Builders of packaging, handling and small machining equipment need a brushless AC servo motor that drives one axis through a coupling or a belt pulley. Their drives, cables and machine faces already exist, so the motor must fit them as they are. It starts and stops all day, runs up to full speed, and is splashed and dusted in use. The drive reads the absolute position within a turn and the winding temperature. It also limits the current and removes torque. Axes that must hold without power have their own brake.

Cables may have to leave to the rear, to the side or forwards, chosen on site. This is a middle-priced industrial product: cost matters, but failures in the field cost the buyer more.

| Item | Target or limit |
|---|---|
| Volume | 5,000 a year |
| Torque at stall, lasting | 3.13 Nm |
| Peak torque | 9.8 Nm for 2 s |
| Full speed, and power there | 4,980 rpm, 1.2 kW |
| Supply | drive on a 340 V bus, 230 V AC |
| Machine face | IEC F100: pilot 80 x 3 mm, four 7 mm holes on a 100 mm circle |
| Shaft end | 16 mm across, ending 40 mm from the mounting face; 5 x 5 mm key, M5 end thread |
| Side load on shaft | 400 N, 20 mm from the mounting face |
| Bearing life at that load and full speed | 20,000 h |
| Cross-section of the frame | within 100 mm square |
| Length behind the face, connectors to the rear | 190 mm at most |
| Height over connectors | 155 mm at most |
| Mass | 4.2 kg at most |
| Protection | IP64 |
| Surroundings | 0 to 40 °C; stored at -20 °C |
| Cables | M23 power, 6 pins; M23 feedback, 17 pins, 5 V EnDat; each turns through 180° |

---

## What the numbers ask for

At 4,980 rpm (521 rad/s), 1.2 kW is 2.3 Nm, so stall sets the copper and full speed sets the iron and the voltage. The 400 N side load sets the front bearing. The 80 mm pilot and the 100 mm frame limit suggest a stator 80 mm across in a frame 88.8 mm wide.

## Torque from an 80 mm stator

I choose eight poles of NdFeB magnets on the rotor's surface inside twelve wound teeth. With a 38.4 mm bore and a 57 mm stack, 3.13 Nm needs a shear stress of 3.13 / (2π x 0.0192² x 0.057) = 24 kPa at the bore, reasonable for a motor cooled only by its frame. A 51 mm stack would do for that, but its peak would fall to 8.9 Nm with hot magnets. Ferrite magnets give about a third of the flux. They would need a stack near 170 mm and a motor near 290 mm long, against 190 allowed.

A one-piece stator ring loses to separate teeth. Its winding needle needs a free lane in every slot, while my outermost wire stops 0.1 mm short of the slot's middle. Each tooth is wound in the open with 41 turns of 0.8 mm wire. Four coils in series make a phase, and the phases form a star.

A phase has about 0.86 ohm. At 5 A the loss is 3 x 5² x 0.86 = 65 W cold and about 92 W hot. I estimate 0.63 Nm/A warm, which gives the stall torque. Full speed and power may need up to 220 V of the drive's 230 V.

## Iron at 332 Hz

Four pole pairs turn the flux at 4 x 4,980 / 60 = 332 Hz. At 1.2 kW the current is 2.3 / 0.63 = 3.65 A and the copper gives 92 x (3.65 / 5)² = 49 W. I allow the frame 105 W of heat, which leaves 56 W for iron and friction. In 0.5 mm M400-50A sheet I estimate 47 W of iron loss; in 0.35 mm M270-35A about 22 W. Bearing seals may take another 30 W, so I take the thinner sheet, 159 to a tooth.

Teeth are 6.8 mm wide. The yoke is 4.9 mm deep beside a tooth's root and 3.8 mm at the joints, where undercut tongues hold the ring together before it is housed.

## A rotor that runs smoothly and stays together

Eight poles and twelve slots cog 24 times a turn, every 15°. Two rows of eight magnets, offset by 7.5°, cancel the main part. The core is solid free-cutting steel because its flux is steady. A 0.3 mm glass band backs up the glue: each 8.1 g magnet pulls outwards with only 0.0081 x 0.0165 x 521² = 36 N. The gap from band to teeth is 0.6 mm.

The core is pressed 0.03 mm tight on a C45 shaft. That gives about 58 MPa of pressure and, at a friction of 0.12, some 330 Nm before it slips. Aluminium plates at both ends give metal to drill for balance.

## Bearings for the belt pull

The bearing centres are 101 mm apart and the load hangs 35 mm ahead of the front one. The front bearing carries 400 x 136 / 101 = 539 N. A 6204 (about 12.7 kN) lasts (12,700 / 539)³ = 13,100 million turns, or 44,000 h. A 6203 (about 9.6 kN) would reach only 19,000 h, and its 17 mm bore would leave a 0.5 mm shoulder on the 16 mm shaft.

The front bearing locates the shaft, so heat hardly moves the coupling. It enters from outside behind a retaining ring, and a snap ring on the shaft takes a push from the coupling. The 6202 behind floats against an 89 N wave spring, since housing and shaft can differ by about 0.09 mm when 80 K warmer. An O-ring in each aluminium seat stops the outer ring creeping when the seat opens.

Bending at the front bearing is 400 x 35 / 785 = 18 MPa. In the snap ring's groove it is 400 x 28 / 673 = 17 MPa; even tripled for the notch, that is far below the 250 MPa or so that C45 bears in fatigue. The shaft shoulder stands 0.7 mm ahead of the pilot, so a wide pulley clears the face.

## Frame: one extrusion between two castings

A housing cast in one with its rear end would need draft. At 1.5° over 107.5 mm that is 2.8 mm a side to bore away. I use a 6063-T6 extrusion, sawn and bored, between two A356 bells. At 5,000 a year, gravity dies, an extrusion die and lamination tooling pay. The gravity dies ask for draft, and for about 1 mm of stock on machined faces. The rear bell's spigot and bearing seat are turned in one chucking. So are the front bell's bearing seat and pilot, after its spigot, which keeps the shaft true to the machine face.

The housing corners are scooped for the mounting bolts. From bolt centre to web is 6.7 mm, and an M6 head needs 5.

The housing is shrunk on the stator with 0.08 mm of grip. With both equally hot, the grip is gone near 105 °C. Beyond that a 2.5 mm dowel in a tooth groove takes the torque: 9.8 Nm at 39 mm is 250 N. The webs at the scoops are 3.3 mm thick. I estimate they peak at 165 MPa at -20 °C, against a yield strength of 170 MPa.

## Insulation and heat path

Glass-filled PPS caps cover the tooth ends. Folded aramid liners run 1.5 mm past the stack at each end, and a paper separator stands between the coils of a slot. A circuit board links the 24 coil ends. Resin drawn in under vacuum bonds the stator and carries heat to the housing.

## Encoder, leads and sealing

A bought absolute encoder sits on the shaft's tail inside the rear bell. Its own spring wings let the body follow the shaft without turning. The steel cover bulges 4.5 mm to clear it.

Two bought M23 elbows stand on a milled 6061-T6 plate. Three phase leads run from a plug on the board, and an earth lead from a lug on the bell, all into one elbow. The encoder and thermistor leads share the other elbow. The plugs pass through 12 mm bushes, so each elbow is wired on the bench. Joint faces and screw seats stay bare for the earth.

O-rings seal the bell spigots and connector bases. Sponge gaskets under cover and plate are squeezed from 1.5 to 1 mm against metal stops. At the shaft I rely on the bearing's own seal. A separate lip seal would add drag to a heat budget that is all but full.

## Building and servicing

1. Bake the tooth stacks, add caps, liners and pins, and wind.
2. Join twelve teeth, add separators and board, and solder.
3. Shrink the housing on at 180 °C, add the thermistor, pot and test.
4. Build the rotor with its bearings and the front bell, and slide it in from the front.
5. Fit the rear bell, plate, connectors, encoder and cover.

Encoder, connectors and bearings can be changed. The winding and its board are potted, and are replaced only with the housing.

## Check against the brief

- **Volume:** the processes suit 5,000 a year. Cost: not costed; parts and tooling must be quoted before release.
- **Stall torque, 3.13 Nm:** not shown. I estimate 5 x 0.63 = 3.15 Nm, under 1% above the need. The 105 W allowed for the frame must be worked out for 40 °C, then tested at stall.
- **Peak, 9.8 Nm for 2 s:** not shown; at 19 A the estimate has only 1% to spare on a hot motor. A 51 mm stack would give 9.8 Nm from cold and about 9.8 x 0.56 / 0.62 = 8.9 Nm hot; the 57 mm stack gives 8.9 x 57 / 51 = 9.9 Nm hot. The peak must be measured on a hot motor. If it falls short, the drive must give more than 19 A; the buyer must say whether it can.
- **4,980 rpm, 1.2 kW, 340 V bus:** open. A 51 mm stack would need about 197 V. The 57 mm stack needs up to 197 x 57 / 51 = 220 V of 230, too close for an estimate, so it must be measured at full speed with the magnets cold. Heat is 49 + 22 + 30 = 101 W against 105, so there is hardly any reserve; a heat run at 40 °C, with the buyer's cycle of starts and stops, must decide. Fewer turns would ease the voltage but take more current; too much heat would call for a housing with more surface.
- **Face and shaft end:** met but for the key: pilot 80 x 3 mm, four 7 mm holes on 100 mm, M5 thread; the shaft is 16 mm across from 3.7 to 40 mm ahead of the face. The keyway is cut, but the 5 x 5 mm key isn't in the model yet and must be added. The deck half covers the two upper mounting bolts from behind, so they need a short or ball-ended key from the side.
- **Side load and life:** met for fatigue, 44,000 h at the front bearing against 20,000 h. Grease life is to be tested, and first worked out from the bearing's temperature: in a hot sealed bearing it may end sooner, and then a longer-lived grease is needed.
- **Frame:** met, 88.8 mm wide and 90 mm high to the deck, against 100, with the connectors to the rear. Turned sideways, an elbow overhangs by up to 13.5 mm.
- **Length:** met, 160.2 mm to the cover and about 177.5 mm over the elbows, against 190.
- **Height:** met, 139.8 mm against 155.
- **Mass:** met, 3.9 kg against 4.2.
- **IP64:** to be tested; the shaft is the weak spot. If it leaks, it needs a lip seal and a new heat sum. The elbows' swivels have no seal in the model yet and need one.
- **Storage at -20 °C:** to be tested; the estimate leaves only 5 MPa to spare in the housing webs. That is about 0.004 mm of grip, less than the tolerances of bore and stack, so less grip or thicker webs must be worked out first.
- **Cables:** met for turning; the power elbow turns 210° and the feedback elbow 231°, each while the other points to the rear. Whether the contact numbers and the 10 k NTC thermistor suit the existing cables and drives is open; we need the buyer's pin lists and sensor type.

design.py (build123d, millimetres) builds the pieces and their assembly, and ends with product, the parts list, where each made piece names the folder of its shop programs. Its other words: bodies: what moves as one, the first standing still; joins: how the copies of a body hold; joints: a tree, each at 0 in the pose drawn; holds_by: the pair that keeps a setting, or hand, or load; flexible: thin and springy; cables: drawn only; order: each copy with the way it comes from, and how far; show: about six seconds of the product at work; stands: false if it is held, hung or bolted down; mounted: what a wall, door or bench holds; in_place: wound, tied or threaded where it sits; yearly: how many are made in a year; spec: the ratings, loads, sizes and flows of such a product; drives: what moves each axis; tools: tool points with their payload; tolerances: datums, sizes and fits that matter, by piece. Part 1 of 2:

FILE: design.py
"""Brushless AC servo motor, 89 mm frame: 3.13 Nm, 4980 rpm, 340 V bus, absolute encoder, two M23 elbows."""

import functools
import math

from build123d import *

# Pieces round the shaft have z along it, toward the drive end, and y up. Stations (_Z) count from the mounting face.

# Front bell
FRAME, FLANGE_T, FLANGE_R, FLANGE_DRAFT = 88.8, 10, 6, 1
HALF = FRAME / 2
PILOT_D, PILOT_H, BOLT_CIRCLE, BOLT_HOLE = 80, 3, 100, 7  # IEC 60072 F100
HUB_D, HUB_H, HUB_MOUTH_D, HUB_MOUTH_Z = 53, 2.5, 48, -4
POCKET_D, POCKET_Z, POCKET_RIM, POCKET_HUB, PAD_WAIST, PAD_GAP = 73, -6, 26, 34.5, (13.7, 28.5), 1
NOTCH_Z, NOTCH_R, NOTCH_FLARE, NOTCH_BLEND = -5.6, 4.2, 4.6, 2
SCREW_OUT, SCREW_ALONG, M4_CLEAR = 40, 23.5, 4.5
INNER_HUB_D, INNER_HUB_Z, SHOULDER_D = 54, -25, 41
SPIGOT_L, SPIGOT_WALL, SPIGOT_PLAY, LEAD_IN = 5.5, 3.5, 0.04, 0.5
SEAL_CORD, SEAL_GROOVE_W, SEAL_GROOVE_DEPTH, SEAL_GROOVE_AT = 1.5, 2, 1.2, 1.5
CORE_DRAFT, CAST_STOCK, CAST_R, POCKET_R = 3, 1, 1.5, 0.8
PAD_HOLLOW, PAD_HOLLOW_AT, PAD_HOLLOW_Z = (7.4, 13, 3), 31.7, -1.5  # the pads are cored out from behind

# Housing
HOUSING_L, ARM_HALF, SCOOP_R, TOP_R, RIB_R = 107.5, 28.3, 8, 2, 0.5
FLAT_HALF, VEE_FLOOR, VEE_DEPTH, RIB_FROM = 10.3, (14.8, 16), 2.6, 19.3
STATOR_D, FRONT_BORE = 80, 79
BELL_THREAD, STATOR_LEAD_IN = 12, 1
EAR_RELIEF = 2  # the rear threads begin this far in, so that the screws stretch over more than the thin ears
DOWEL_D, DOWEL_L, DOWEL_Z, DOWEL_GRIP = 2.5, 6, -90, 0.01  # ISO 2338, flush in the underside: it clocks the stator and takes its torque
JOINT_Z = -FLANGE_T - HOUSING_L

# Rear bell, from its joint face
BELL_L, EAR_T, BELL_DRAFT, BELL_WALL, ROOM_DRAFT = 36, 3, 2, 3, 1.5
BELL_VEE = 0.5  # what is left of the housing's grooves along the bell's sides
BELL_TAPER = (BELL_L - EAR_T) * math.tan(math.radians(BELL_DRAFT))
DECK_Y, DECK_HALF, DECK_T, SHOULDER_Y, WAIST_Y = 45.6, 35, 4, 18, -35.5
ROOF_Y = DECK_Y - DECK_T
COVER_SCREWS = [(side * x, y) for x, y in ((28, 34), (37.5, -22.5)) for side in (-1, 1)]
BOSS_R, COVER_THREAD = 5, 8
FEED_RIB_Y, FEED_RIB_Z = 37, -10.5  # a rib under the deck feeds its two thick bosses from the gate as they freeze
REAR_HUB_D, REAR_HUB_H, REAR_HUB_BACK, REAR_SEAT_FLOOR, REAR_HUB_HOLE = 42, 8, -9, -6, 22
WINDOW_L, WINDOW_W, WINDOW_Y, RIB_T, RIB_H, RIB_ANGLES = 38, 10, 28, 3.4, 4, (0, 180, 240, 300)
WING_SPAN, WING_SEAT, EARTH_AT, SEAT_D, SPOT_FACE_D, M3_THREAD = 62, -11, (-22, -20), 7, 8, 7
DECK_HOLE, BUSH_BORE, BUSH_NECK = 14, 12, 5  # the harnesses' plugs pass through
FRONT_SCREWS = [(-SCREW_OUT, -SCREW_ALONG), (SCREW_ALONG, -SCREW_OUT), (SCREW_OUT, SCREW_ALONG), (-SCREW_ALONG, SCREW_OUT)]
REAR_SCREWS = [(-SCREW_OUT, SCREW_ALONG), (-SCREW_ALONG, -SCREW_OUT), (SCREW_ALONG, -SCREW_OUT), (SCREW_OUT, SCREW_ALONG)]

# Rear cover and gaskets; metal stops let a gasket be squeezed by a third
COVER_T, COVER_INSET, COVER_TOP, COVER_R = 1.2, 0.4, 44.6, 5
BULGE_H, BULGE_BASE_D, BULGE_TOP_D, BULGE_R = 4.5, 62, 54, 3.6
GASKET_T, GASKET_ROOM, STOP_D = 1.5, 1, 6
COVER_Z = JOINT_Z - BELL_L - GASKET_ROOM

# Connector plate
PLATE_L, PLATE_W, PLATE_T, PLATE_R, PLATE_EDGE = 35, 2 * DECK_HALF, 8.5, 0.8, 0.3
PLATE_SCREW_PITCH, M3_CLEAR, PLATE_HOLE, PLATE_SINK_D, PLATE_SINK = (25.7, 62), 3.4, 16, 6.5, 0.4
CONNECTOR_PITCH = 32
PLATE_RECESS_W = 56  # for its gasket, between the feet that the screws clamp
PLATE_Z = JOINT_Z - BELL_L / 2

# M23 x 1 swivel elbow receptacles, from the middle of the base
BASE_W, BASE_R, BASE_LIP, BASE_BLOCK, BASE_H, BASE_SCREW_PITCH, BASE_SCREW_L, BASE_HOLE, SCALLOP = 25.7, 3, 2.3, 10, 13, 20, 8, 2.7, 7.4
SWIVEL_D, SWIVEL_H, SWIVEL_PLAY, WIRE_WAY, BASE_SEAL = 18, 4, 0.05, 15, 18
SNAP_AT, SNAP_WIRE = 2, 1  # the wire ring that keeps an elbow on its base
BARREL_H, BARREL_D, BARREL_BACK_D, BARREL_FRONT, ELBOW_BACK, NECK_D, SEAM_STEP = 26.8, 26, 27.4, -21.5, 15, 26, 0.4
SPINE_W, SPINE_H, SPINE_FALL, BACK_W, SEAM_TOP, SEAM_W = 7.5, 14.5, 1.1, 21, 34.5, 0.5
NOSE_D, NOSE_TIP, NOSE_BORE, COLLAR_D, NOSE_SEAL, NOSE_SEAL_AT = 23, -40.5, 20.6, 24, 22, -25.2
THREAD_FROM, THREAD_TURNS, THREAD_PITCH, THREAD_DEPTH = -26.7, 8, 1, 0.5
COLLAR_NOTCHES, FLAT, FLAT_AT, HEEL, PANEL_DEPTH = ((42, 8), (87, 4), (108, 30)), (6.5, 9, 1.5), -8.7, (2, 5), 0.25  # notches: angle from the top, arc
INSERT_BACK, INSERT_FACE, INSERT_SLEEVE, PIN_TIP = -18, -30, 0.8, -40
POWER_PIN_D, SIGNAL_PIN_D = 2, 1
POWER_PINS = [(5.25, 90 + 60 * k) for k in range(6)]
SIGNAL_PINS = [(6.5, 90 + 360 * k / 11) for k in range(11)] + [(3.3, 90 + 72 * k) for k in range(5)] + [(0, 0)]
SWIVEL = 12

# Shaft
SHAFT_D, SHAFT_OUT, SHAFT_CHAMFER, SHOULDER_R = 16, 40, 0.8, 0.5
STEP_Z = PILOT_H + 0.7  # a pulley on the shoulder clears the pilot
KEY_W, KEY_DEPTH, KEY_L = 5, 3, 29  # DIN 6885 keyway for a 5 x 5 key
END_THREAD, END_THREAD_L, END_SINK, TAIL_SINK = 5, 12, 5.8, 4.8  # DIN 332 D, M5
COLLAR_SHAFT_D, CORE_SEAT_D, REAR_SHOULDER_D, TAIL_D, TAIL_Z, TAIL_THREAD_L = 26, 22, 19, 10, -137, 11
BEARING_GRIP, CORE_GRIP, TAIL_PLAY, PASS_PLAY = 0.01, 0.03, 0.02, 0.1
SHAFT_RING_T, SHAFT_RING_BAND, SHAFT_GROOVE_D, SHAFT_GROOVE_W = 1.2, 2.4, 19, 1.3  # a snap ring in a DIN 471 groove takes a push on the shaft to the front bearing

# Bearings (bore, outside, width, inner ring's outside), their ring and spring
FRONT_BEARING, FRONT_BEARING_FACE, END_PLAY = (20, 47, 14, 28.6), -8, 0.05  # 6204-2RS; the wave spring keeps it against its ring
REAR_BEARING = (15, 35, 11, 21.4)  # 6202-2RS
# Hot, the seats open by 0.04 and 0.03: an O-ring in each keeps the outer ring from creeping, and the front one also seals round it.
FRONT_SEAT_D, FRONT_SEAT_GROOVE_D = FRONT_BEARING[1] - 0.01, FRONT_BEARING[1] + 2 * SEAL_GROOVE_DEPTH  # M6
REAR_SEAT_D, REAR_SEAT_GROOVE_D = REAR_BEARING[1] + 0.01, REAR_BEARING[1] + 2.6  # H6; a light squeeze lets the spring slide the bearing
CLIP_T, CLIP_GROOVE_D, CLIP_GROOVE_W, CLIP_BAND = 1.75, 49.5, 1.85, 4.4  # DIN 472, 47
WAVE_D, WAVE_BORE, WAVE_T, WAVE_FITTED, WAVE_PRESS = 34.5, 27.7, 0.46, 2, 0.3
SEAL_RECESS, RACEWAY, BALL_PLAY = 0.4, 0.6, 0.03
FRONT_BEARING_Z = FRONT_BEARING_FACE - FRONT_BEARING[2]
REAR_BEARING_Z = JOINT_Z + REAR_SEAT_FLOOR + WAVE_FITTED
FRONT_CREEP_Z, REAR_CREEP_Z = FRONT_BEARING_Z + FRONT_BEARING[2] / 2, REAR_BEARING_Z + REAR_BEARING[2] / 2

# Stator: 12 dovetailed teeth
TEETH, STACK_FRONT, STACK_L, SHEET_T, SHEETS = 12, -36, 57, 0.35, 159
SHEET_STEEL = "electrical steel M270-35A"  # EN 10106, fully processed, with insulating bonding varnish on both faces
STATOR_BORE, TOOTH_W, TOOTH_ROOT, YOKE_AT, TIP_T, SLOT_OPENING = 38.4, 6.8, 20.7, 35, 0.6, 2.2
TONGUE_R, TONGUE_OUT, TONGUE_PLAY, RIM_GROOVE_W, RIM_GROOVE_AT = 0.8, 0.5, 0.02, 2.6, 38.3
STATOR_GRIP = 0.08  # shrunk on and bonded; the grip lasts to a housing of 115 C, and the dowel holds beyond
CAP_LIP, CAP_BACK, CAP_H, CAP_FOOT, CAP_WALL, CAP_DRAFT, CAP_LEG = (19.3, 21.25), 38, 9, 1.5, 1.5, 0.6, 3
PEG_AT, PEG_HOLE, PEG_GRIP, PEG_L = 36.2, 1.6, 0.03, 3
TERMINAL_AT, TERMINAL_W, TERMINAL_L, TERMINAL_IN, TERMINAL_SEAT = 36.5, 0.9, 10, 4.5, 1.2  # a square pin in a round hole grips by its corners
TERMINAL_D = TERMINAL_W * math.sqrt(2)
POST_D, POST_H, PILOT_PEG_D, PILOT_PEG_L = 2.6, 2.2, 1.6, 4
LINER_T, SEPARATOR_T, SEPARATOR_GAP, SEPARATOR_FROM, SEPARATOR_PAST = 0.25, 0.18, 0.24, 19.9, 6
WIRE_D, ENAMEL, WIRE_PITCH, LEAD_BEND, LEAD_TAIL = 0.8, 0.07, 0.88, 1, 0.6  # IEC 60317-13, grade 2
LAYERS = ((0, 14), (14, 1), (1, 8), (8, 1))  # first and last row, counted from the yoke
COIL_OHMS, PEAK_AMPS = 0.215, 19
BOARD_D, BOARD_BORE, BOARD_T, TERMINAL_HOLE, PILOT_HOLE, HEADER_HOLE = 77, 42, 1.6, 1.6, 1.8, 1.6
HEADER_AT, HEADER, HEADER_PITCH, HEADER_PIN, POWER_PLUG, POWER_PLUG_IN = (-9, 27.5), (13.2, 5.6, 15), 3.5, 1.3, (10.4, 4.2, 14), 7
SENSOR_AT, SENSOR_D, SENSOR_HOLE, SENSOR_COLLAR, SENSOR_SOCKET, SENSOR_PLUG, SENSOR_PLUG_IN = (28, 75), 3.5, 3.6, (5.5, 1), (6.4, 4.8, 7), (5, 3.4, 9), 4
POTTING_FRONT, POTTING_BACK = -27, -108.5
STACK_BACK, TOOTH_ANGLE, SHEET_PITCH = STACK_FRONT - STACK_L, 360 / TEETH, STACK_L / SHEETS
VARNISH, COIL_L = (SHEET_PITCH - SHEET_T) / 2, STACK_L + 2 * CAP_FOOT
FIRST_ROW, FIRST_LAYER = YOKE_AT - LINER_T - 0.45, TOOTH_W / 2 + LINER_T + 0.45
BOARD_Z = STACK_BACK - CAP_H - POST_H - BOARD_T  # its back
SOCKET_Z, SENSOR_Z = BOARD_Z - HEADER[2], STACK_BACK - SEPARATOR_PAST - 0.3
PHASE_LEAD_D, SENSOR_LEAD_D, SIGNAL_LEAD_D = 2, 1, 0.8

# Rotor: 8 poles in two rows
POLES, CORE_FLATS, MAGNET_D, MAGNET_W, MAGNET_CROWN, MAGNET_EDGE, SKEW = 8, 28.6, 36.6, 11.2, 7, 1.5, 7.5
BAND_T, BALANCE_T, CORE_END_D, PLATE_GRIP = 0.3, 3, 27, 0.05
ROW_L, MAGNET_L = STACK_L / 2, 28.3  # the plates bear on the core, not on the magnets

# Encoder, from the seat of its wings
ENCODER_D, ENCODER_GAP, ENCODER_L, ENCODER_HUB_D, ENCODER_HUB_L, WING_T, WING_W = 50, 2, 26, 16, 19.5, 0.4, 7
WING_PLATE, WING_BORE, WING_BAR, WING_SLIT, WING_NECK, WING_L, WING_POST_D, WING_POST_AT = 36, 20, 0.8, (29, 1), 3, 15, 5, 21.5
SOCKET, SOCKET_AT, PLUG, PLUG_IN, PLUG_PITCH = (10, 7, 11), (-7, 27.5, -18.5), (8, 4, 8), 4, 1.27
WING_WASHER_D, WING_WASHER_BORE, WING_WASHER_T = 5.5, 3.2, 0.45
ENCODER_Z = JOINT_Z + WING_SEAT
LUG_T, LUG_L, LUG_BARREL, LUG_ANGLE, LOCK_WASHER_T = 0.8, 11, 3.4, 125, 0.4


def polar(radius, angle):
    return radius * math.cos(math.radians(angle)), radius * math.sin(math.radians(angle))


def slope(angle):
    return math.tan(math.radians(angle))


def level(z):
    return Plane.XY.offset(z)


def both_sides(half):
    """The right half of an outline, from the bottom up, and its mirror image."""
    return half + [(-x, *rest) for x, *rest in reversed(half)]


def both_flanks(half):
    """The upper half of an outline, from the outside in, and its mirror image."""
    return half + [(x, -y, *rest) for x, y, *rest in reversed(half)]


def inset(corners, by):
    """An anticlockwise outline with its sides moved in, and its radii to suit."""
    moved = []
    for before, (x, y, *radius), after in zip(corners[-1:] + corners, corners, corners[1:] + corners):
        come, go = (Vector(x, y) - Vector(*before[:2])).normalized(), (Vector(*after[:2]) - Vector(x, y)).normalized()
        shift = Vector(-come.Y - go.Y, come.X + go.X) * by / (1 + come.dot(go))
        moved.append((x + shift.X, y + shift.Y, *(r - by * math.copysign(1, come.cross(go).Z) for r in radius if r)))
    return moved


def outline(corners, plane=Plane.XY):
    """A closed sketch through corners (x, y) or (x, y, radius)."""
    with BuildSketch(plane) as sketch:
        Polygon(*[corner[:2] for corner in corners], align=None)
        for x, y, *radius in corners:
            if radius and radius[0]:
                fillet(sketch.vertices().sort_by_distance((x, y, 0))[0], radius[0])
    return sketch.sketch


def section(corners):
    """Half a section (radius, z), to be revolved about z."""
    return outline(corners, Plane.XZ)


def disc(d, z=0.0, bore=0.0, places=((0, 0),)):
    """Discs or rings at the height z."""
    with BuildSketch(level(z)) as sketch:
        with Locations(*places):
            Circle(d / 2)
            if bore:
                Circle(bore / 2, mode=Mode.SUBTRACT)
    return sketch.sketch


def tap_drill(d):
    """Core diameter and pitch of a coarse metric thread."""
    pitch = {2.5: 0.45, 3: 0.5, 4: 0.7, 5: 0.8}[d]
    return d - pitch, pitch


def drill_depth(d, thread):
    return thread + 2.5 * tap_drill(d)[1]


def tapped(d, thread, planes, clear=0.0, relief=0.0):
    """Blind tapped holes, each going down from its plane and ending in the drill's point; a relief opens the mouth to the clear diameter."""
    core, depth = tap_drill(d)[0] / 2, drill_depth(d, thread)
    mouth = [(d / 2, -relief - (clear - d) / 2 * slope(20)), (clear / 2, -relief), (clear / 2, 0)] if relief else [(d / 2, 0)]
    with BuildPart() as hole:
        revolve(section([(0, 0), (0, -depth - core * slope(20)), (core, -depth), (core, -thread), (d / 2, -thread), *mouth]), Axis.Z)
    return [plane.location * hole.part for plane in planes]


def facing(places, z, way):
    return [Plane((x, y, z), x_dir=(1, 0, 0), z_dir=(0, 0, way)) for x, y in places]


def spigot_section(bore, face, way):
    """The outside of a bell's spigot with its O-ring groove, from the joint face to the tip."""
    r, root = (bore - SPIGOT_PLAY) / 2, bore / 2 - SEAL_GROOVE_DEPTH
    steps = [(r, 0), (r, SEAL_GROOVE_AT), (root, SEAL_GROOVE_AT), (root, SEAL_GROOVE_AT + SEAL_GROOVE_W), (r, SEAL_GROOVE_AT + SEAL_GROOVE_W),
             (r, SPIGOT_L - LEAD_IN), (r - LEAD_IN, SPIGOT_L)]
    return [(radius, face + way * z) for radius, z in steps]


# ---------------------------------------------------------------- frame

BOLT_HOLES = [polar(BOLT_CIRCLE / 2, angle) for angle in range(45, 360, 90)]
PILOT_SECTION = [(PILOT_D / 2 - 0.005, 0), (PILOT_D / 2 - 0.005, PILOT_H - LEAD_IN), (PILOT_D / 2 - 0.005 - LEAD_IN, PILOT_H)]
FRONT_SEAT_SECTION = [
    (HUB_MOUTH_D / 2, HUB_H), (HUB_MOUTH_D / 2, HUB_MOUTH_Z), (FRONT_SEAT_D / 2, HUB_MOUTH_Z - LEAD_IN),
    (FRONT_SEAT_D / 2, FRONT_BEARING_Z - END_PLAY), (SHOULDER_D / 2, FRONT_BEARING_Z - END_PLAY), (SHOULDER_D / 2, INNER_HUB_Z)]
CLIP_GROOVE_Z = FRONT_BEARING_FACE + CLIP_T - CLIP_GROOVE_W


def front_pocket(z):
    """The upper pocket at the height z, between two of the pilot's waisted pads."""
    lean = (PILOT_H - z) * slope(CORE_DRAFT)
    outer, inner = POCKET_D / 2 - lean, HUB_D / 2 + lean
    rim_angle, hub_angle = (angle - math.degrees(1.5 * lean / r) for angle, r in ((POCKET_RIM, outer), (POCKET_HUB, inner)))
    with BuildSketch(level(z)) as pocket:
        with BuildLine():
            rim = CenterArc((0, 0), outer, 90 - rim_angle, 2 * rim_angle)
            hub = CenterArc((0, 0), inner, 90 - hub_angle, 2 * hub_angle)
            ThreePointArc(rim @ 0, (PAD_WAIST[0] - lean, PAD_WAIST[1]), hub @ 0)
            ThreePointArc(rim @ 1, (lean - PAD_WAIST[0], PAD_WAIST[1]), hub @ 1)
        make_face()
        fillet(pocket.vertices(), POCKET_R)
    return pocket.sketch


@functools.cache
def front_casting():
    """The front bell as the die forms it, with stock on the faces that are turned."""
    stock, lean = CAST_STOCK, slope(CORE_DRAFT)
    spigot_in, tip, top, seat = FRONT_BORE / 2 - SPIGOT_WALL, -FLANGE_T - SPIGOT_L - stock, PILOT_H + stock, FRONT_BEARING_Z + stock
    with BuildPart() as pocket:
        loft([front_pocket(POCKET_Z), front_pocket(top)], ruled=True)
        fillet(pocket.edges().group_by(Axis.Z)[0], POCKET_R - 0.1)
    with BuildPart() as hollow:
        with BuildSketch(level(-FLANGE_T - CAST_R)):
            with PolarLocations(PAD_HOLLOW_AT, 1, 45):
                RectangleRounded(*PAD_HOLLOW)
        extrude(amount=PAD_HOLLOW_Z + FLANGE_T + CAST_R, taper=CORE_DRAFT)
        fillet(hollow.edges().group_by(Axis.Z)[-1], CAST_R)
    with BuildPart() as casting:
        with BuildSketch(level(-FLANGE_T - stock)):
            RectangleRounded(FRAME, FRAME, FLANGE_R)
        extrude(amount=FLANGE_T + 2 * stock, taper=FLANGE_DRAFT)
        revolve(section([(0, 0), (PILOT_D / 2 + stock + top * lean, 0), (PILOT_D / 2 + stock, top), (0, top)]), Axis.Z)
        revolve(section([(0, -FLANGE_T), (0, INNER_HUB_Z), (FRONT_BORE / 2 + stock, INNER_HUB_Z), (FRONT_BORE / 2 + stock, tip), (FRONT_BORE / 2 + stock + SPIGOT_L * lean, -FLANGE_T)]), Axis.Z)
        trough = [(INNER_HUB_D / 2, INNER_HUB_Z), (INNER_HUB_D / 2 + (-FLANGE_T - INNER_HUB_Z) * lean, -FLANGE_T, CAST_R), (spigot_in - SPIGOT_L * lean, -FLANGE_T, CAST_R), (spigot_in, tip), (HALF, tip), (HALF, INNER_HUB_Z)]
        revolve(section(trough), Axis.Z, mode=Mode.SUBTRACT)
        bore = [(HUB_MOUTH_D / 2 - stock, top), (FRONT_BEARING[1] / 2 - stock - 0.6, seat), (SHOULDER_D / 2 - stock - 0.2, seat), (SHOULDER_D / 2 - stock, INNER_HUB_Z)]
        revolve(section([(0, top), *bore, (0, INNER_HUB_Z)]), Axis.Z, mode=Mode.SUBTRACT)
        low, deep = SCREW_ALONG + NOTCH_R + 0.2, SCREW_OUT - NOTCH_R + 0.4
        floor = [(-HALF - 2, -low - 1.5 * NOTCH_BLEND), (NOTCH_BLEND / 2 - HALF, -low, NOTCH_BLEND), (-deep, -low, NOTCH_R - 0.4), (-deep, NOTCH_R - SCREW_ALONG - 1.4, NOTCH_R - 0.4), (-HALF - 2, NOTCH_R - SCREW_ALONG + NOTCH_FLARE)]
        notch = [outline(floor, level(NOTCH_Z)), outline(inset(floor, (NOTCH_Z - stock) * lean), level(stock))]
        for angle in range(0, 360, 90):
            add(pocket.part.rotate(Axis.Z, angle), mode=Mode.SUBTRACT)
            add(hollow.part.rotate(Axis.Z, angle), mode=Mode.SUBTRACT)
            loft([face.rotate(Axis.Z, angle) for face in notch], ruled=True, mode=Mode.SUBTRACT)
    return casting.part


def make_front_bell():
    above, below = PILOT_H + CAST_STOCK, -FLANGE_T - SPIGOT_L - CAST_STOCK
    hub_face = [(HUB_D / 2 + PAD_GAP, PILOT_H), (HUB_D / 2 + PAD_GAP, HUB_H)]
    spigot_tip = [(INNER_HUB_D / 2 + SPIGOT_WALL, -FLANGE_T - SPIGOT_L), (INNER_HUB_D / 2 + SPIGOT_WALL, below)]
    with BuildPart() as bell:
        add(front_casting())
        revolve(section([(FRAME, above), (FRAME, 0), *PILOT_SECTION, *hub_face, *FRONT_SEAT_SECTION, (0, INNER_HUB_Z), (0, above)]), Axis.Z, mode=Mode.SUBTRACT)
        revolve(section([*spigot_section(FRONT_BORE, -FLANGE_T, -1), *spigot_tip, (FRAME, below), (FRAME, -FLANGE_T)]), Axis.Z, mode=Mode.SUBTRACT)
        extrude(disc(CLIP_GROOVE_D, CLIP_GROOVE_Z), CLIP_GROOVE_W, mode=Mode.SUBTRACT)
        extrude(disc(FRONT_SEAT_GROOVE_D, FRONT_CREEP_Z), SEAL_GROOVE_W / 2, both=True, mode=Mode.SUBTRACT)
        extrude(disc(BOLT_HOLE, places=BOLT_HOLES), -FLANGE_T, mode=Mode.SUBTRACT)
        extrude(disc(M4_CLEAR, places=FRONT_SCREWS), -FLANGE_T, mode=Mode.SUBTRACT)
    return bell.part


def housing_side(vee=VEE_DEPTH):
    """The right side of the extrusion, from its lower rib to its upper one."""
    upper = [(HALF, FLAT_HALF, RIB_R), (HALF - vee, VEE_FLOOR[0], RIB_R), (HALF - vee, VEE_FLOOR[1], RIB_R), (HALF, RIB_FROM, RIB_R), (HALF, ARM_HALF, RIB_R)]
    return [(x, -y, r) for x, y, r in reversed(upper)] + upper


HOUSING_OUTLINE = both_sides([(ARM_HALF, -HALF, TOP_R), (ARM_HALF, -ARM_HALF, SCOOP_R), *housing_side(), (ARM_HALF, ARM_HALF, SCOOP_R), (ARM_HALF, HALF, TOP_R)])
HOUSING_BORE_SECTION = [
    (STATOR_D / 2 + LEAD_IN, 0), (STATOR_D / 2, STATOR_LEAD_IN), (STATOR_D / 2, STACK_FRONT - JOINT_Z), (FRONT_BORE / 2, STACK_FRONT - JOINT_Z),
    (FRONT_BORE / 2, HOUSING_L - LEAD_IN), (FRONT_BORE / 2 + LEAD_IN, HOUSING_L)]


def make_housing():
    with BuildPart() as housing:
        extrude(outline(HOUSING_OUTLINE), HOUSING_L)
        revolve(section([(0, 0), *HOUSING_BORE_SECTION, (0, HOUSING_L)]), Axis.Z, mode=Mode.SUBTRACT)
        add(tapped(4, BELL_THREAD, facing(FRONT_SCREWS, HOUSING_L, 1)), mode=Mode.SUBTRACT)
        add(tapped(4, BELL_THREAD, facing(REAR_SCREWS, 0, -1), M4_CLEAR, EAR_RELIEF), mode=Mode.SUBTRACT)
        with BuildSketch(Plane.XZ.offset(HALF)):
            with Locations((0, DOWEL_Z - JOINT_Z)):
                Circle((DOWEL_D - DOWEL_GRIP) / 2)
        extrude(amount=-DOWEL_L, mode=Mode.SUBTRACT)
    return housing.part


def bell_outline(less, top, top_radius=0, grooved=False):
    """The rear bell's wall, relieved beside its four screws; less is what the draft has taken."""
    floor = HALF - BELL_VEE
    side = [(HALF, -RIB_FROM), (floor, -VEE_FLOOR[1]), (floor, -VEE_FLOOR[0]), (HALF, -FLAT_HALF), (HALF, FLAT_HALF), (floor, FLAT_HALF + 3)] * grooved
    half = [(SHOULDER_Y, -HALF, 4), (SHOULDER_Y, WAIST_Y, 4), (ARM_HALF + 2, -ARM_HALF, 4), (HALF, -ARM_HALF, 3), *side, (floor, SHOULDER_Y, 4), (DECK_HALF, SHOULDER_Y, 3),
            (DECK_HALF, top + less, top_radius and top_radius + less)]
    return inset(both_sides(half), less)


def room_outline(less=0.0):
    """The encoder's room at its mouth, round the bosses of the cover screws."""
    wall, roof = BELL_TAPER + BELL_WALL, ROOF_Y
    (top_x, top_y), (low_x, low_y) = COVER_SCREWS[1], COVER_SCREWS[3]
    side, shoulder, tower = HALF - wall, SHOULDER_Y - wall, DECK_HALF - wall
    half = [(shoulder, -side, 2.5), (shoulder, WAIST_Y + wall / 2, 3), (low_x - BOSS_R, low_y + 0.5, 2.5), (low_x - BOSS_R, low_y + BOSS_R, 1.5), (side, low_y + BOSS_R, 2.5),
            (side, shoulder, 2.5), (tower, shoulder, 3), (tower, top_y - BOSS_R, 2.5), (top_x - BOSS_R, top_y - BOSS_R, 3), (top_x - BOSS_R, roof, 2.5)]
    return inset(both_sides(half), less)


DECK_SCREWS = [(sx * PLATE_SCREW_PITCH[1] / 2, -BELL_L / 2 + sz * PLATE_SCREW_PITCH[0] / 2) for sx in (-1, 1) for sz in (-1, 1)]
WING_SCREWS = [(-WING_SPAN / 2, 0), (WING_SPAN / 2, 0)]
SEATS = [*WING_SCREWS, EARTH_AT]
REAR_SEAT_SECTION = [
    (REAR_SEAT_D / 2 + LEAD_IN, REAR_HUB_H), (REAR_SEAT_D / 2, REAR_HUB_H - LEAD_IN), (REAR_SEAT_D / 2, REAR_SEAT_FLOOR), (REAR_HUB_HOLE / 2, REAR_SEAT_FLOOR), (REAR_HUB_HOLE / 2, REAR_HUB_BACK)]
STOP_Z = -BELL_L - GASKET_ROOM
FEED_RIB_ROOT = FEED_RIB_Y + (FEED_RIB_Z + EAR_T) * slope(CORE_DRAFT)
FEED_RIB_SECTION = [  # (y, z), from within the web round to within the deck
    (FEED_RIB_ROOT - 2, 1 - EAR_T), (FEED_RIB_ROOT - 2, -EAR_T), (FEED_RIB_ROOT, -EAR_T, CAST_R), (FEED_RIB_Y, FEED_RIB_Z, CAST_R),
    (ROOF_Y - 1, FEED_RIB_Z, CAST_R), (ROOF_Y, FEED_RIB_Z - DECK_T), (ROOF_Y, 1 - EAR_T)]


@functools.cache
def rear_casting():
    """The rear bell as the die forms it, parted behind the ears, with stock on the faces that are machined."""
    stock, lean = CAST_STOCK, slope(CORE_DRAFT)
    spigot_in, back, top, floor = STATOR_D / 2 - SPIGOT_WALL, STOP_Z - stock / 2, REAR_HUB_H + stock, REAR_SEAT_FLOOR + stock
    deck_back = DECK_Y + stock
    deck_front = deck_back + BELL_L * slope(FLANGE_DRAFT)
    vees = (BELL_VEE + 0.2, VEE_DEPTH + stock * (VEE_DEPTH - BELL_VEE) / EAR_T)  # the housing's grooves run out across the ears
    ears = [both_sides([(ARM_HALF, -HALF, TOP_R), (ARM_HALF, -ARM_HALF, SCOOP_R), *housing_side(vee), (DECK_HALF, ARM_HALF, 2), (DECK_HALF, deck_front)]) for vee in vees]
    with BuildPart() as room:
        loft([outline(room_outline((BELL_L - EAR_T) * slope(ROOM_DRAFT)), level(-EAR_T)), outline(room_outline(), level(back))], ruled=True)
        fillet(room.edges().group_by(Axis.Z)[-1], CAST_R)
    with BuildPart() as casting:
        loft([outline(ears[0], level(-EAR_T)), outline(inset(ears[1], (EAR_T + stock) * slope(ROOM_DRAFT)), level(stock))], ruled=True)
        loft([outline(bell_outline(0, deck_front, grooved=True), level(-EAR_T)), outline(bell_outline(BELL_TAPER, deck_back, grooved=True), level(back))], ruled=True)
        add(room.part, mode=Mode.SUBTRACT)
        extrude(outline(FEED_RIB_SECTION, Plane.YZ), COVER_SCREWS[1][0], both=True)
        hub_back = [(0, REAR_HUB_BACK), (REAR_HUB_D / 2 - 1, REAR_HUB_BACK, 2), (REAR_HUB_D / 2 - 0.5, -EAR_T)]
        spigot = [(STATOR_D / 2 + stock + SPIGOT_L * lean, 0), (STATOR_D / 2 + stock, SPIGOT_L + stock), (spigot_in, SPIGOT_L + stock)]
        revolve(section([*hub_back, (REAR_HUB_D / 2, 0), *spigot, (REAR_HUB_D / 2, top), (0, top)]), Axis.Z)
        revolve(section([(REAR_HUB_D / 2, top), (REAR_HUB_D / 2 + top * lean, 0, CAST_R), (spigot_in - SPIGOT_L * lean, 0, CAST_R), (spigot_in, SPIGOT_L + stock), (spigot_in, top)]), Axis.Z, mode=Mode.SUBTRACT)
        bore = [(REAR_BEARING[1] / 2 - stock, top), (REAR_BEARING[1] / 2 - stock - 0.6, floor), (REAR_HUB_HOLE / 2 - stock - 0.2, floor), (REAR_HUB_HOLE / 2 - stock, REAR_HUB_BACK)]
        revolve(section([(0, top), *bore, (0, REAR_HUB_BACK)]), Axis.Z, mode=Mode.SUBTRACT)
        rib = outline([(-RIB_T / 2, 0), (RIB_T / 2, 0), (RIB_T / 2 - RIB_H * lean, RIB_H), (RIB_H * lean - RIB_T / 2, RIB_H)], Plane.YZ.offset(REAR_HUB_D / 2 - 1))
        for angle in RIB_ANGLES:
            extrude(rib.rotate(Axis.Z, angle), spigot_in - REAR_HUB_D / 2 + 1.5)
        for place in SEATS:
            loft([disc(SEAT_D + 1, -EAR_T, places=[place]), disc(SEAT_D, WING_SEAT - stock, places=[place])])
        with BuildSketch(level(-EAR_T)):
            with Locations((0, WINDOW_Y)):
                SlotOverall(WINDOW_L, WINDOW_W)
        extrude(amount=EAR_T + 1, taper=-CORE_DRAFT, mode=Mode.SUBTRACT)
    return casting.part


def make_rear_bell():
    deck = [Plane((x, DECK_Y, z), x_dir=(1, 0, 0), z_dir=(0, 1, 0)) for x, z in DECK_SCREWS]
    above, between = REAR_HUB_H + CAST_STOCK, (REAR_HUB_D + STATOR_D) / 4
    with BuildPart() as bell:
        add(rear_casting())
        split(bisect_by=level(-BELL_L))
        extrude(disc(STOP_D, -BELL_L, places=COVER_SCREWS), -GASKET_ROOM)  # the cover's stops
        split(bisect_by=Plane.XZ.offset(-DECK_Y))
        tips = [(between, SPIGOT_L), (between, REAR_HUB_H)]
        revolve(section([(FRAME, above), (FRAME, 0), *spigot_section(STATOR_D, 0, 1), *tips, *REAR_SEAT_SECTION, (0, REAR_HUB_BACK), (0, above)]), Axis.Z, mode=Mode.SUBTRACT)
        extrude(disc(REAR_SEAT_GROOVE_D, REAR_CREEP_Z - JOINT_Z), SEAL_GROOVE_W / 2, both=True, mode=Mode.SUBTRACT)
        extrude(disc(SPOT_FACE_D, WING_SEAT, places=SEATS), -BELL_L - WING_SEAT, mode=Mode.SUBTRACT)
        extrude(disc(M4_CLEAR, places=REAR_SCREWS), -EAR_T, mode=Mode.SUBTRACT)
        with BuildSketch(Plane.XZ.offset(-DECK_Y)):
            with Locations((-CONNECTOR_PITCH / 2, -BELL_L / 2), (CONNECTOR_PITCH / 2, -BELL_L / 2)):
                Circle(DECK_HOLE / 2)
        extrude(amount=DECK_T + 3, mode=Mode.SUBTRACT)
        add(tapped(4, COVER_THREAD, facing(COVER_SCREWS, STOP_Z, -1)), mode=Mode.SUBTRACT)
        add(tapped(3, M3_THREAD, deck + facing(SEATS, WING_SEAT, -1)), mode=Mode.SUBTRACT)
    return bell.part


COVER_OUTLINE = bell_outline(BELL_TAPER + COVER_INSET, COVER_TOP, COVER_R)


def cover_face(depth):
    """A face of the drawn cover, from the axis outward: 0 is the inner one, COVER_T the outer."""
    shift = (COVER_T - depth) * math.tan(math.atan2(BULGE_H, (BULGE_BASE_D - BULGE_TOP_D) / 2) / 2)
    return [(0, -BULGE_H - depth), (BULGE_TOP_D / 2 - shift, -BULGE_H - depth, BULGE_R + depth), (BULGE_BASE_D / 2 - shift, -depth, BULGE_R + COVER_T - depth), (FRAME, -depth)]


def make_rear_cover():
    with BuildPart() as cover:
        revolve(section(cover_face(COVER_T) + cover_face(0)[::-1]), Axis.Z)
        extrude(outline(COVER_OUTLINE), -BULGE_H - COVER_T, mode=Mode.INTERSECT)
        extrude(disc(M4_CLEAR, places=COVER_SCREWS), -COVER_T, mode=Mode.SUBTRACT)
    return cover.part


GASKET_OUTLINE, GASKET_WINDOW = bell_outline(BELL_TAPER + 0.1, COVER_TOP, COVER_R), room_outline(0.8)


def make_cover_gasket():
    with BuildPart() as gasket:
        extrude(outline(GASKET_OUTLINE), GASKET_T)
        extrude(outline(GASKET_WINDOW), GASKET_T, mode=Mode.SUBTRACT)
        extrude(disc(STOP_D, places=COVER_SCREWS), GASKET_T, mode=Mode.SUBTRACT)
    return gasket.part


PLATE_SCREWS = [(sx * PLATE_SCREW_PITCH[0] / 2, sy * PLATE_SCREW_PITCH[1] / 2) for sx in (-1, 1) for sy in (-1, 1)]
CONNECTORS = [(0, -CONNECTOR_PITCH / 2), (0, CONNECTOR_PITCH / 2)]
BASE_SCREWS = [(sx * BASE_SCREW_PITCH / 2, sy * BASE_SCREW_PITCH / 2) for sx in (-1, 1) for sy in (-1, 1)]
CONNECTOR_SCREWS = [(x + dx, y + dy) for x, y in CONNECTORS for dx, dy in BASE_SCREWS]


def make_connector_plate():
    with BuildPart() as plate:
        with BuildSketch():
            RectangleRounded(PLATE_L, PLATE_W, PLATE_R)
        extrude(amount=PLATE_T)
        chamfer(plate.edges().group_by(Axis.Z)[-1], PLATE_EDGE)
        Box(PLATE_L, PLATE_RECESS_W, 2 * GASKET_ROOM, mode=Mode.SUBTRACT)
        for d, places in ((PLATE_HOLE, CONNECTORS), (M3_CLEAR, PLATE_SCREWS), (2.5, CONNECTOR_SCREWS)):
            with Locations(*[(x, y, PLATE_T) for x, y in places]):
                Hole(d / 2)
        extrude(disc(PLATE_SINK_D, PLATE_T, places=PLATE_SCREWS), -PLATE_SINK, mode=Mode.SUBTRACT)
    return plate.part


def make_plate_gasket():
    with BuildPart() as gasket:
        with BuildSketch():
            RectangleRounded(PLATE_L + 1, PLATE_RECESS_W - 0.6, PLATE_R)
            with Locations(*CONNECTORS):
                Circle(PLATE_HOLE / 2, mode=Mode.SUBTRACT)
        extrude(amount=GASKET_T)
    return gasket.part


# ---------------------------------------------------------------- connectors

def swivel_section(play, groove):
    """The journal between base and elbow, with the groove for the snap ring out to that radius."""
    r, top, low, high = SWIVEL_D / 2 + play, BASE_H + SWIVEL_H + play, BASE_H + SNAP_AT - SNAP_WIRE / 2, BASE_H + SNAP_AT + SNAP_WIRE / 2
    return [(0, BASE_H), (r, BASE_H), (r, low - play), (groove, low - play), (groove, high + play), (r, high + play), (r, top - LEAD_IN), (r - LEAD_IN, top), (0, top)]


def make_swivel_ring():
    with BuildPart() as ring:
        with BuildSketch(Plane.XZ):
            with Locations((SWIVEL_D / 2, 0)):
                Circle(SNAP_WIRE / 2)
        revolve(axis=Axis.Z, revolution_arc=330)
    return ring.part


def make_connector_base():
    with BuildPart() as base:
        with BuildSketch():
            RectangleRounded(BASE_W, BASE_W, BASE_R)
        extrude(amount=BASE_BLOCK)
        chamfer(base.edges().group_by(Axis.Z)[-1], 0.5)
        extrude(disc(BASE_W - 0.2, BASE_BLOCK - 1), BASE_H - BASE_BLOCK + 1)
        scallop = outline([(SCALLOP, SCALLOP, 2.6), (BASE_W, SCALLOP), (BASE_W, BASE_W), (SCALLOP, BASE_W)], level(BASE_LIP))
        for angle in range(0, 360, 90):
            extrude(scallop.rotate(Axis.Z, angle), BASE_H, mode=Mode.SUBTRACT)
        revolve(section(swivel_section(0, SWIVEL_D / 2 - SNAP_WIRE)), Axis.Z)
        extrude(disc(BUSH_BORE), BASE_H + SWIVEL_H, mode=Mode.SUBTRACT)
        extrude(disc(BASE_HOLE, places=BASE_SCREWS), BASE_LIP, mode=Mode.SUBTRACT)
        extrude(disc(BASE_SEAL + 2 * SEAL_GROOVE_W, bore=BASE_SEAL), SEAL_GROOVE_DEPTH, mode=Mode.SUBTRACT)
    return base.part


BARREL_AXIS = Axis((0, 0, BARREL_H), (1, 0, 0))


def barrel_section(corners):
    """Half a section (x, radius) about the barrel's axis."""
    return outline([(x, BARREL_H + r) for x, r in corners], Plane.XZ)


def barrel(less):
    with BuildPart() as part:
        revolve(barrel_section([(BARREL_FRONT, 0), (ELBOW_BACK + 1, 0), (ELBOW_BACK + 1, BARREL_BACK_D / 2 - less), (BARREL_FRONT + 0.5, BARREL_D / 2 - less), (BARREL_FRONT, BARREL_D / 2 - less - 0.5)]), BARREL_AXIS)
    return part.part

@functools.cache
def make_elbow():
    foot, top, root = BASE_H + SWIVEL_PLAY, BARREL_H + SPINE_H, NOSE_D / 2 - THREAD_DEPTH
    plan = both_flanks([(ELBOW_BACK, SPINE_W / 2 - 0.5, 0.8), (ELBOW_BACK - 1.6, SPINE_W / 2 + 0.8), (ELBOW_BACK - 3.8, BACK_W / 2 - 1, 2), (ELBOW_BACK - 8.5, BARREL_BACK_D / 2 + 0.5), (NOSE_TIP, BARREL_BACK_D / 2 + 0.5)])
    mitre = [(-NECK_D / 2 - 1.5, foot), (SEAM_TOP - foot - NECK_D / 2 - 1.5, SEAM_TOP), (ELBOW_BACK - 3, SEAM_TOP), (ELBOW_BACK + 1, top - 2)]
    with BuildPart() as shell:
        add(barrel(0))
        for angle in (35, 55, 125, 145, 215, 325):  # grip ribs
            rib = barrel_section([(BARREL_FRONT + 3, BARREL_D / 2 - 1), (BARREL_FRONT + 3, BARREL_D / 2 + 0.35), (-SPINE_W, BARREL_D / 2 + 0.6), (-SPINE_W, BARREL_D / 2 - 1)] if angle > 180 else
                                 [(BARREL_FRONT + 3, BARREL_D / 2 - 1), (BARREL_FRONT + 3, BARREL_D / 2 + 0.35), (2, BARREL_D / 2 + 0.75), (2, BARREL_D / 2 - 1)])
            revolve(rib.rotate(BARREL_AXIS, angle - 93), BARREL_AXIS, 6)
        extrude(outline(mitre + [(x, z + SEAM_W * 1.4) for x, z in reversed(mitre)], Plane.XZ), BARREL_BACK_D, both=True, mode=Mode.SUBTRACT)
        add(barrel(SEAM_STEP))
    with BuildPart() as elbow:
        add(shell.part)
        with BuildSketch(level(foot + 1)):
            with Locations((ELBOW_BACK / 2 + 1, 0)):
                Rectangle(ELBOW_BACK, BACK_W)
        extrude(amount=SEAM_TOP - foot - 1.5)
        spine = [(BARREL_FRONT + 0.5, BARREL_H), (ELBOW_BACK - 5, BARREL_H), (ELBOW_BACK - 5, foot + 0.3), (ELBOW_BACK + 1, foot + 0.3), (ELBOW_BACK + 1, top), (BARREL_FRONT + 0.5, top - SPINE_FALL)]
        extrude(outline(spine, Plane.XZ), SPINE_W / 2, both=True)
        extrude(outline(plan), top + 1, mode=Mode.INTERSECT)
        revolve(section([(0, foot), (NECK_D / 2, foot), (NECK_D / 2, foot + 0.8), (NECK_D / 2 + 0.2, BARREL_H - 3), (NECK_D / 2 - 0.3, BARREL_H), (0, BARREL_H)]), Axis.Z)
        with BuildSketch(level(BASE_BLOCK + 0.3)):  # the lid's heel runs round the base's collar
            with Locations((ELBOW_BACK - HEEL[0] / 2, 0)):
                RectangleRounded(*HEEL, 0.6)
        extrude(amount=BASE_H - BASE_BLOCK + 1)
        # spanner flats, the panels in spine and back, the lid's joint and its screw
        for side in (-1, 1):
            with BuildSketch(Plane.XZ.offset(side * (BARREL_D / 2 + 0.3))):
                with Locations((FLAT_AT, BARREL_H + 0.5)):
                    RectangleRounded(*FLAT)
            extrude(amount=1, both=True, mode=Mode.SUBTRACT)
        fall = math.degrees(math.atan2(SPINE_FALL, ELBOW_BACK + 0.5 - BARREL_FRONT))
        with BuildSketch(Pos(ELBOW_BACK + 1, 0, top) * Rot(0, -fall, 0)):
            with Locations((BARREL_FRONT, 0)):
                SlotOverall(22, SPINE_W - 2)
        extrude(amount=PANEL_DEPTH, both=True, mode=Mode.SUBTRACT)
        with BuildSketch(Plane.YZ.offset(ELBOW_BACK)):
            with Locations((0, BARREL_H)):
                SlotOverall(18, 2.5, rotation=90)
        extrude(amount=-PANEL_DEPTH, mode=Mode.SUBTRACT)
        with Locations((ELBOW_BACK, 0, top - 3)):
            Box(2 * SEAM_STEP, SPINE_W, SEAM_W, mode=Mode.SUBTRACT)
        with Locations((-2.5, 0, top)):
            Box(SEAM_W, SPINE_W + 1, 1.8, mode=Mode.SUBTRACT)
        extrude(disc(5.2, top - 1.2, bore=4.2, places=[(ELBOW_BACK - 4.5, 0)]), 2, mode=Mode.SUBTRACT)
        with BuildSketch(level(top - 1.2)):
            with Locations((ELBOW_BACK - 4.5, 0)):
                RegularPolygon(1.1, 6)
        extrude(amount=2, mode=Mode.SUBTRACT)
        # nose: collar, O-ring groove, and an M23 x 1 thread in lands for a quick-lock plug; its turns are rings
        groove = (NOSE_SEAL_AT + SEAL_GROOVE_W / 2, NOSE_SEAL_AT - SEAL_GROOVE_W / 2)
        revolve(barrel_section([(BARREL_FRONT, 0), (BARREL_FRONT, COLLAR_D / 2), (groove[0], COLLAR_D / 2), (groove[0], NOSE_SEAL / 2), (groove[1], NOSE_SEAL / 2), (groove[1], NOSE_D / 2),
                                (THREAD_FROM, NOSE_D / 2), (THREAD_FROM, root + 0.1), (NOSE_TIP + 0.4, root + 0.1), (NOSE_TIP, root - 0.3), (NOSE_TIP, 0)]), BARREL_AXIS)
        crests = [(THREAD_FROM - (turn + part) * THREAD_PITCH, r) for turn in range(THREAD_TURNS) for part, r in ((0.1, root), (0.5, NOSE_D / 2 + 0.05), (0.7, NOSE_D / 2 + 0.05))]
        end = THREAD_FROM - (THREAD_TURNS + 0.1) * THREAD_PITCH
        land = barrel_section([(crests[0][0], root - 0.3), *crests, (end, root), (end, root - 0.3)])
        for start, arc in ((-35, 70), (52, 30), (92, 68), (200, 68), (278, 30)):
            revolve(land.rotate(BARREL_AXIS, start), BARREL_AXIS, arc)
        parting = barrel_section([(THREAD_FROM, root - 0.3), (THREAD_FROM, root + 0.3), (end, root + 0.3), (end, root - 0.3)])
        notch = barrel_section([(BARREL_FRONT - 0.3, COLLAR_D / 2 - 0.5), (BARREL_FRONT - 0.3, COLLAR_D), (groove[0] + 0.6, COLLAR_D), (groove[0] + 0.6, COLLAR_D / 2 - 0.5)])
        for side in (-1, 1):
            revolve(parting.rotate(BARREL_AXIS, side * 87 - 1.5), BARREL_AXIS, 3)
            for angle, arc in COLLAR_NOTCHES:
                revolve(notch.rotate(BARREL_AXIS, side * angle - arc / 2), BARREL_AXIS, arc, mode=Mode.SUBTRACT)
        # the wires' way
        revolve(barrel_section([(NOSE_TIP, 0), (NOSE_TIP, NOSE_BORE / 2), (INSERT_BACK, NOSE_BORE / 2), (INSERT_BACK, WIRE_WAY / 2 + 1), (WIRE_WAY / 2 + 0.5, WIRE_WAY / 2 + 1), (WIRE_WAY / 2 + 0.5, 0)]), BARREL_AXIS, mode=Mode.SUBTRACT)
        extrude(disc(WIRE_WAY, BASE_H), BARREL_H - BASE_H, mode=Mode.SUBTRACT)
        revolve(section(swivel_section(SWIVEL_PLAY, (SWIVEL_D + SNAP_WIRE) / 2 + SWIVEL_PLAY)), Axis.Z, mode=Mode.SUBTRACT)
    return elbow.part


def make_insert(pins, pin_d):
    """The contact carrier, along z from its back."""
    face, tip = INSERT_BACK - INSERT_FACE, INSERT_BACK - NOSE_TIP - 0.2
    with BuildPart() as insert:
        extrude(disc(NOSE_BORE), tip)
        extrude(disc(NOSE_BORE - 2 * INSERT_SLEEVE, face), tip, mode=Mode.SUBTRACT)
        with Locations((0, NOSE_BORE / 2 - INSERT_SLEEVE - 0.3, (face + tip) / 2)):
            Box(2, 1.4, tip - face)  # keys the plug
        extrude(disc(pin_d, places=[polar(*pin) for pin in pins]), face, mode=Mode.SUBTRACT)
    return insert.part


def make_pin(d):
    with BuildPart() as pin:
        extrude(disc(d), INSERT_BACK - PIN_TIP)
        fillet(pin.edges().sort_by(Axis.Z)[-1], 0.4 * d)
    return pin.part


# ---------------------------------------------------------------- rotor

SHAFT_STEPS = [  # diameter, from, to
    (SHAFT_D, SHAFT_OUT, STEP_Z),
    (FRONT_BEARING[0] - PASS_PLAY, STEP_Z, FRONT_BEARING_FACE + 3),
    (FRONT_BEARING[0] + BEARING_GRIP, FRONT_BEARING_FACE + 3, FRONT_BEARING_Z),
    (COLLAR_SHAFT_D, FRONT_BEARING_Z, STACK_FRONT + BALANCE_T),
    (CORE_SEAT_D + CORE_GRIP, STACK_FRONT + BALANCE_T, STACK_BACK - BALANCE_T - LEAD_IN),
    (REAR_SHOULDER_D, STACK_BACK - BALANCE_T - LEAD_IN, REAR_BEARING_Z + REAR_BEARING[2]),
    (REAR_BEARING[0] + BEARING_GRIP, REAR_BEARING_Z + REAR_BEARING[2], REAR_BEARING_Z - 1),
    (TAIL_D - TAIL_PLAY, REAR_BEARING_Z - 1, TAIL_Z)]


def shaft_section(steps, stocks=None):
    """(radius, z) from a free end up the steps, each with a lead-in; stocks are left for grinding."""
    points = []
    for k, ((d, start, end), stock) in enumerate(zip(steps, stocks or [0] * len(steps))):
        rise = (d - steps[k - 1][0]) / 2 if k else math.inf
        edge = min(LEAD_IN if k else SHAFT_CHAMFER, rise)
        points += [(d / 2 - edge, start)] * (edge < rise) + [(d / 2 + stock, start + math.copysign(edge + stock, end - start)), (d / 2 + stock, end)]
    return points


DRIVE_STEPS, TAIL_STEPS = SHAFT_STEPS[:4], [(d, end, start) for d, start, end in SHAFT_STEPS[:2:-1]]


def make_shaft():
    with BuildPart() as shaft:
        revolve(section([(0, TAIL_Z), *shaft_section(TAIL_STEPS)[:-1], *shaft_section(DRIVE_STEPS)[-2::-1], (0, SHAFT_OUT)]), Axis.Z)
        fillet(shaft.edges().filter_by_position(Axis.Z, STEP_Z - 0.1, STEP_Z + 0.1).filter_by(GeomType.CIRCLE).sort_by(Edge.radius)[0], SHOULDER_R)
        with BuildSketch(Plane.XZ.offset(-SHAFT_D / 2)):
            with Locations((0, SHAFT_OUT)):
                SlotOverall(2 * KEY_L, KEY_W, rotation=90)
        extrude(amount=KEY_DEPTH, mode=Mode.SUBTRACT)
        extrude(disc(COLLAR_SHAFT_D, FRONT_BEARING_FACE, SHAFT_GROOVE_D), SHAFT_GROOVE_W, mode=Mode.SUBTRACT)
        add(tapped(END_THREAD, END_THREAD_L, facing([(0, 0)], SHAFT_OUT, 1)) + tapped(4, TAIL_THREAD_L, facing([(0, 0)], TAIL_Z, -1)), mode=Mode.SUBTRACT)
        for end, way, sink in ((SHAFT_OUT, -1, END_SINK), (TAIL_Z, 1, TAIL_SINK)):  # centres for grinding
            revolve(section([(0, end), (0, end + way * sink / 2 / slope(30)), (sink / 2, end)]), Axis.Z, mode=Mode.SUBTRACT)
    return shaft.part


CORE_HALF = ROW_L + BALANCE_T
CORE_END_SECTION = [(CORE_END_D / 2 - 0.3, CORE_HALF), (CORE_END_D / 2, CORE_HALF - 0.3), (CORE_END_D / 2, ROW_L)]


def core_corners(flats):
    """The front row's octagon, turned by half the skew; the back row is the same, turned over."""
    return [polar(flats / 2 / math.cos(math.pi / POLES), SKEW / 2 + k * 360 / POLES) for k in range(POLES)]


def make_rotor_core():
    """Solid, as the rotor's flux is steady: eight flats for each row of magnets, and a short seat for each balance plate."""
    bore = [(CORE_SEAT_D / 2, 0), (CORE_SEAT_D / 2, CORE_HALF - LEAD_IN), (CORE_SEAT_D / 2 + LEAD_IN, CORE_HALF)]
    with BuildPart() as half:
        extrude(outline(core_corners(CORE_FLATS)), ROW_L)
        revolve(section([(0, ROW_L), (0, CORE_HALF), *CORE_END_SECTION]), Axis.Z)
        revolve(section([(0, 0), *bore, (0, CORE_HALF)]), Axis.Z, mode=Mode.SUBTRACT)
    with BuildPart() as core:
        add([half.part, half.part.rotate(Axis.X, 180)])
    return core.part


def make_magnet():
    """A loaf whose edges fall away, against cogging. The banded rotor is magnetised north and south by turns."""
    seat, crown = CORE_FLATS / 2, math.sqrt(MAGNET_D**2 - MAGNET_CROWN**2) / 2
    with BuildPart() as magnet:
        with BuildSketch():
            with BuildLine():
                Polyline((crown, MAGNET_CROWN / 2), (seat + MAGNET_EDGE, MAGNET_W / 2), (seat, MAGNET_W / 2), (seat, -MAGNET_W / 2), (seat + MAGNET_EDGE, -MAGNET_W / 2), (crown, -MAGNET_CROWN / 2))
                ThreePointArc((crown, -MAGNET_CROWN / 2), (MAGNET_D / 2, 0), (crown, MAGNET_CROWN / 2))
            make_face()
        extrude(amount=MAGNET_L)
    return magnet.part


def make_rotor_band():
    with BuildPart() as band:
        extrude(disc(MAGNET_D + 2 * BAND_T, bore=MAGNET_D), STACK_L)
    return band.part


BALANCE_BORE = CORE_END_D - PLATE_GRIP  # pressed on cold; the shaft then swells the core, and the grip lasts on a hot rotor
BALANCE_SECTION = [
    (BALANCE_BORE / 2, LEAD_IN), (BALANCE_BORE / 2 + LEAD_IN, 0), (MAGNET_D / 2 - LEAD_IN, 0), (MAGNET_D / 2, LEAD_IN),
    (MAGNET_D / 2, BALANCE_T), (BALANCE_BORE / 2, BALANCE_T)]


def make_balance_plate():
    with BuildPart() as plate:
        revolve(section(BALANCE_SECTION), Axis.Z)
    return plate.part


# ---------------------------------------------------------------- stator; x runs out along the tooth

def beside_slot(radius):
    """Where a tooth's tip ends, half the slot's opening short of the slot's middle."""
    return polar(radius, TOOTH_ANGLE / 2 - math.degrees(math.asin(SLOT_OPENING / 2 / radius)))


TOOTH_FLANK = [(YOKE_AT, YOKE_AT * slope(TOOTH_ANGLE / 2)), (YOKE_AT, TOOTH_W / 2), (TOOTH_ROOT, TOOTH_W / 2), beside_slot(STATOR_BORE / 2 + TIP_T), beside_slot(STATOR_BORE / 2)]
TONGUE_AT = (math.hypot(*TOOTH_FLANK[0]) + STATOR_D / 2) / 2


def lamination_face():
    rim, half = (STATOR_D + STATOR_GRIP) / 2, TOOTH_ANGLE / 2
    with BuildSketch() as face:
        with BuildLine():
            for side in (1, -1):
                Polyline([(x, side * y) for x, y in [polar(rim, half), *TOOTH_FLANK]])
            ThreePointArc(polar(rim, half), (rim, 0), polar(rim, -half))
            ThreePointArc(TOOTH_FLANK[-1], (STATOR_BORE / 2, 0), (TOOTH_FLANK[-1][0], -TOOTH_FLANK[-1][1]))
        make_face()
        with Locations(Rot(0, 0, half) * Pos(TONGUE_AT, TONGUE_OUT)):
            Circle(TONGUE_R)
        with Locations(Rot(0, 0, -half) * Pos(TONGUE_AT, TONGUE_OUT)):
            Circle(TONGUE_R + TONGUE_PLAY, mode=Mode.SUBTRACT)
        with Locations((RIM_GROOVE_AT, 0)):
            Rectangle(RIM_GROOVE_W, RIM_GROOVE_W, align=(Align.MIN, Align.CENTER), mode=Mode.SUBTRACT)
        with Locations((PEG_AT, 0)):
            Circle(PEG_HOLE / 2, mode=Mode.SUBTRACT)
    return face.sketch


def make_stator_lamination():
    with BuildPart() as sheet:
        extrude(lamination_face(), SHEET_T)
    return sheet.part


def winding():
    """The wire's straights in the order of winding, as (x, y). It steps a row at the front end and a layer at the back end."""
    straights = []
    for layer, (first, last) in enumerate(LAYERS):
        y, step = FIRST_LAYER + layer * WIRE_PITCH, 1 if last > first else -1
        for row in range(first, last, step):
            straights += [(FIRST_ROW - row * WIRE_PITCH, -y), (FIRST_ROW - (row + step) * WIRE_PITCH, y)]
    return straights


HOOK_R, LEAD_Z = (TERMINAL_D + WIRE_D + ENAMEL) / 2, -STACK_L / 2 - CAP_H - WIRE_PITCH
TERMINALS = [(TERMINAL_AT, y - HOOK_R) for _, y in (winding()[0], winding()[-1])]


def coil_points():
    """The wire's way from hook to hook; each point is reached straight or by a tangent arc."""
    straights = winding()
    points = [(*place, (-1) ** k * COIL_L / 2) for k, pair in enumerate(zip(straights, straights[1:])) for place in pair]
    start, finish = ([(x, y, LEAD_Z + LEAD_BEND), (x + LEAD_BEND, y, LEAD_Z), (TERMINAL_AT, y, LEAD_Z), (TERMINAL_AT, y - 2 * HOOK_R, LEAD_Z), (TERMINAL_AT - LEAD_TAIL, y - 2 * HOOK_R, LEAD_Z)]
                     for x, y in (straights[0], straights[-1]))
    return [Vector(point) for point in start[::-1] + points + finish]
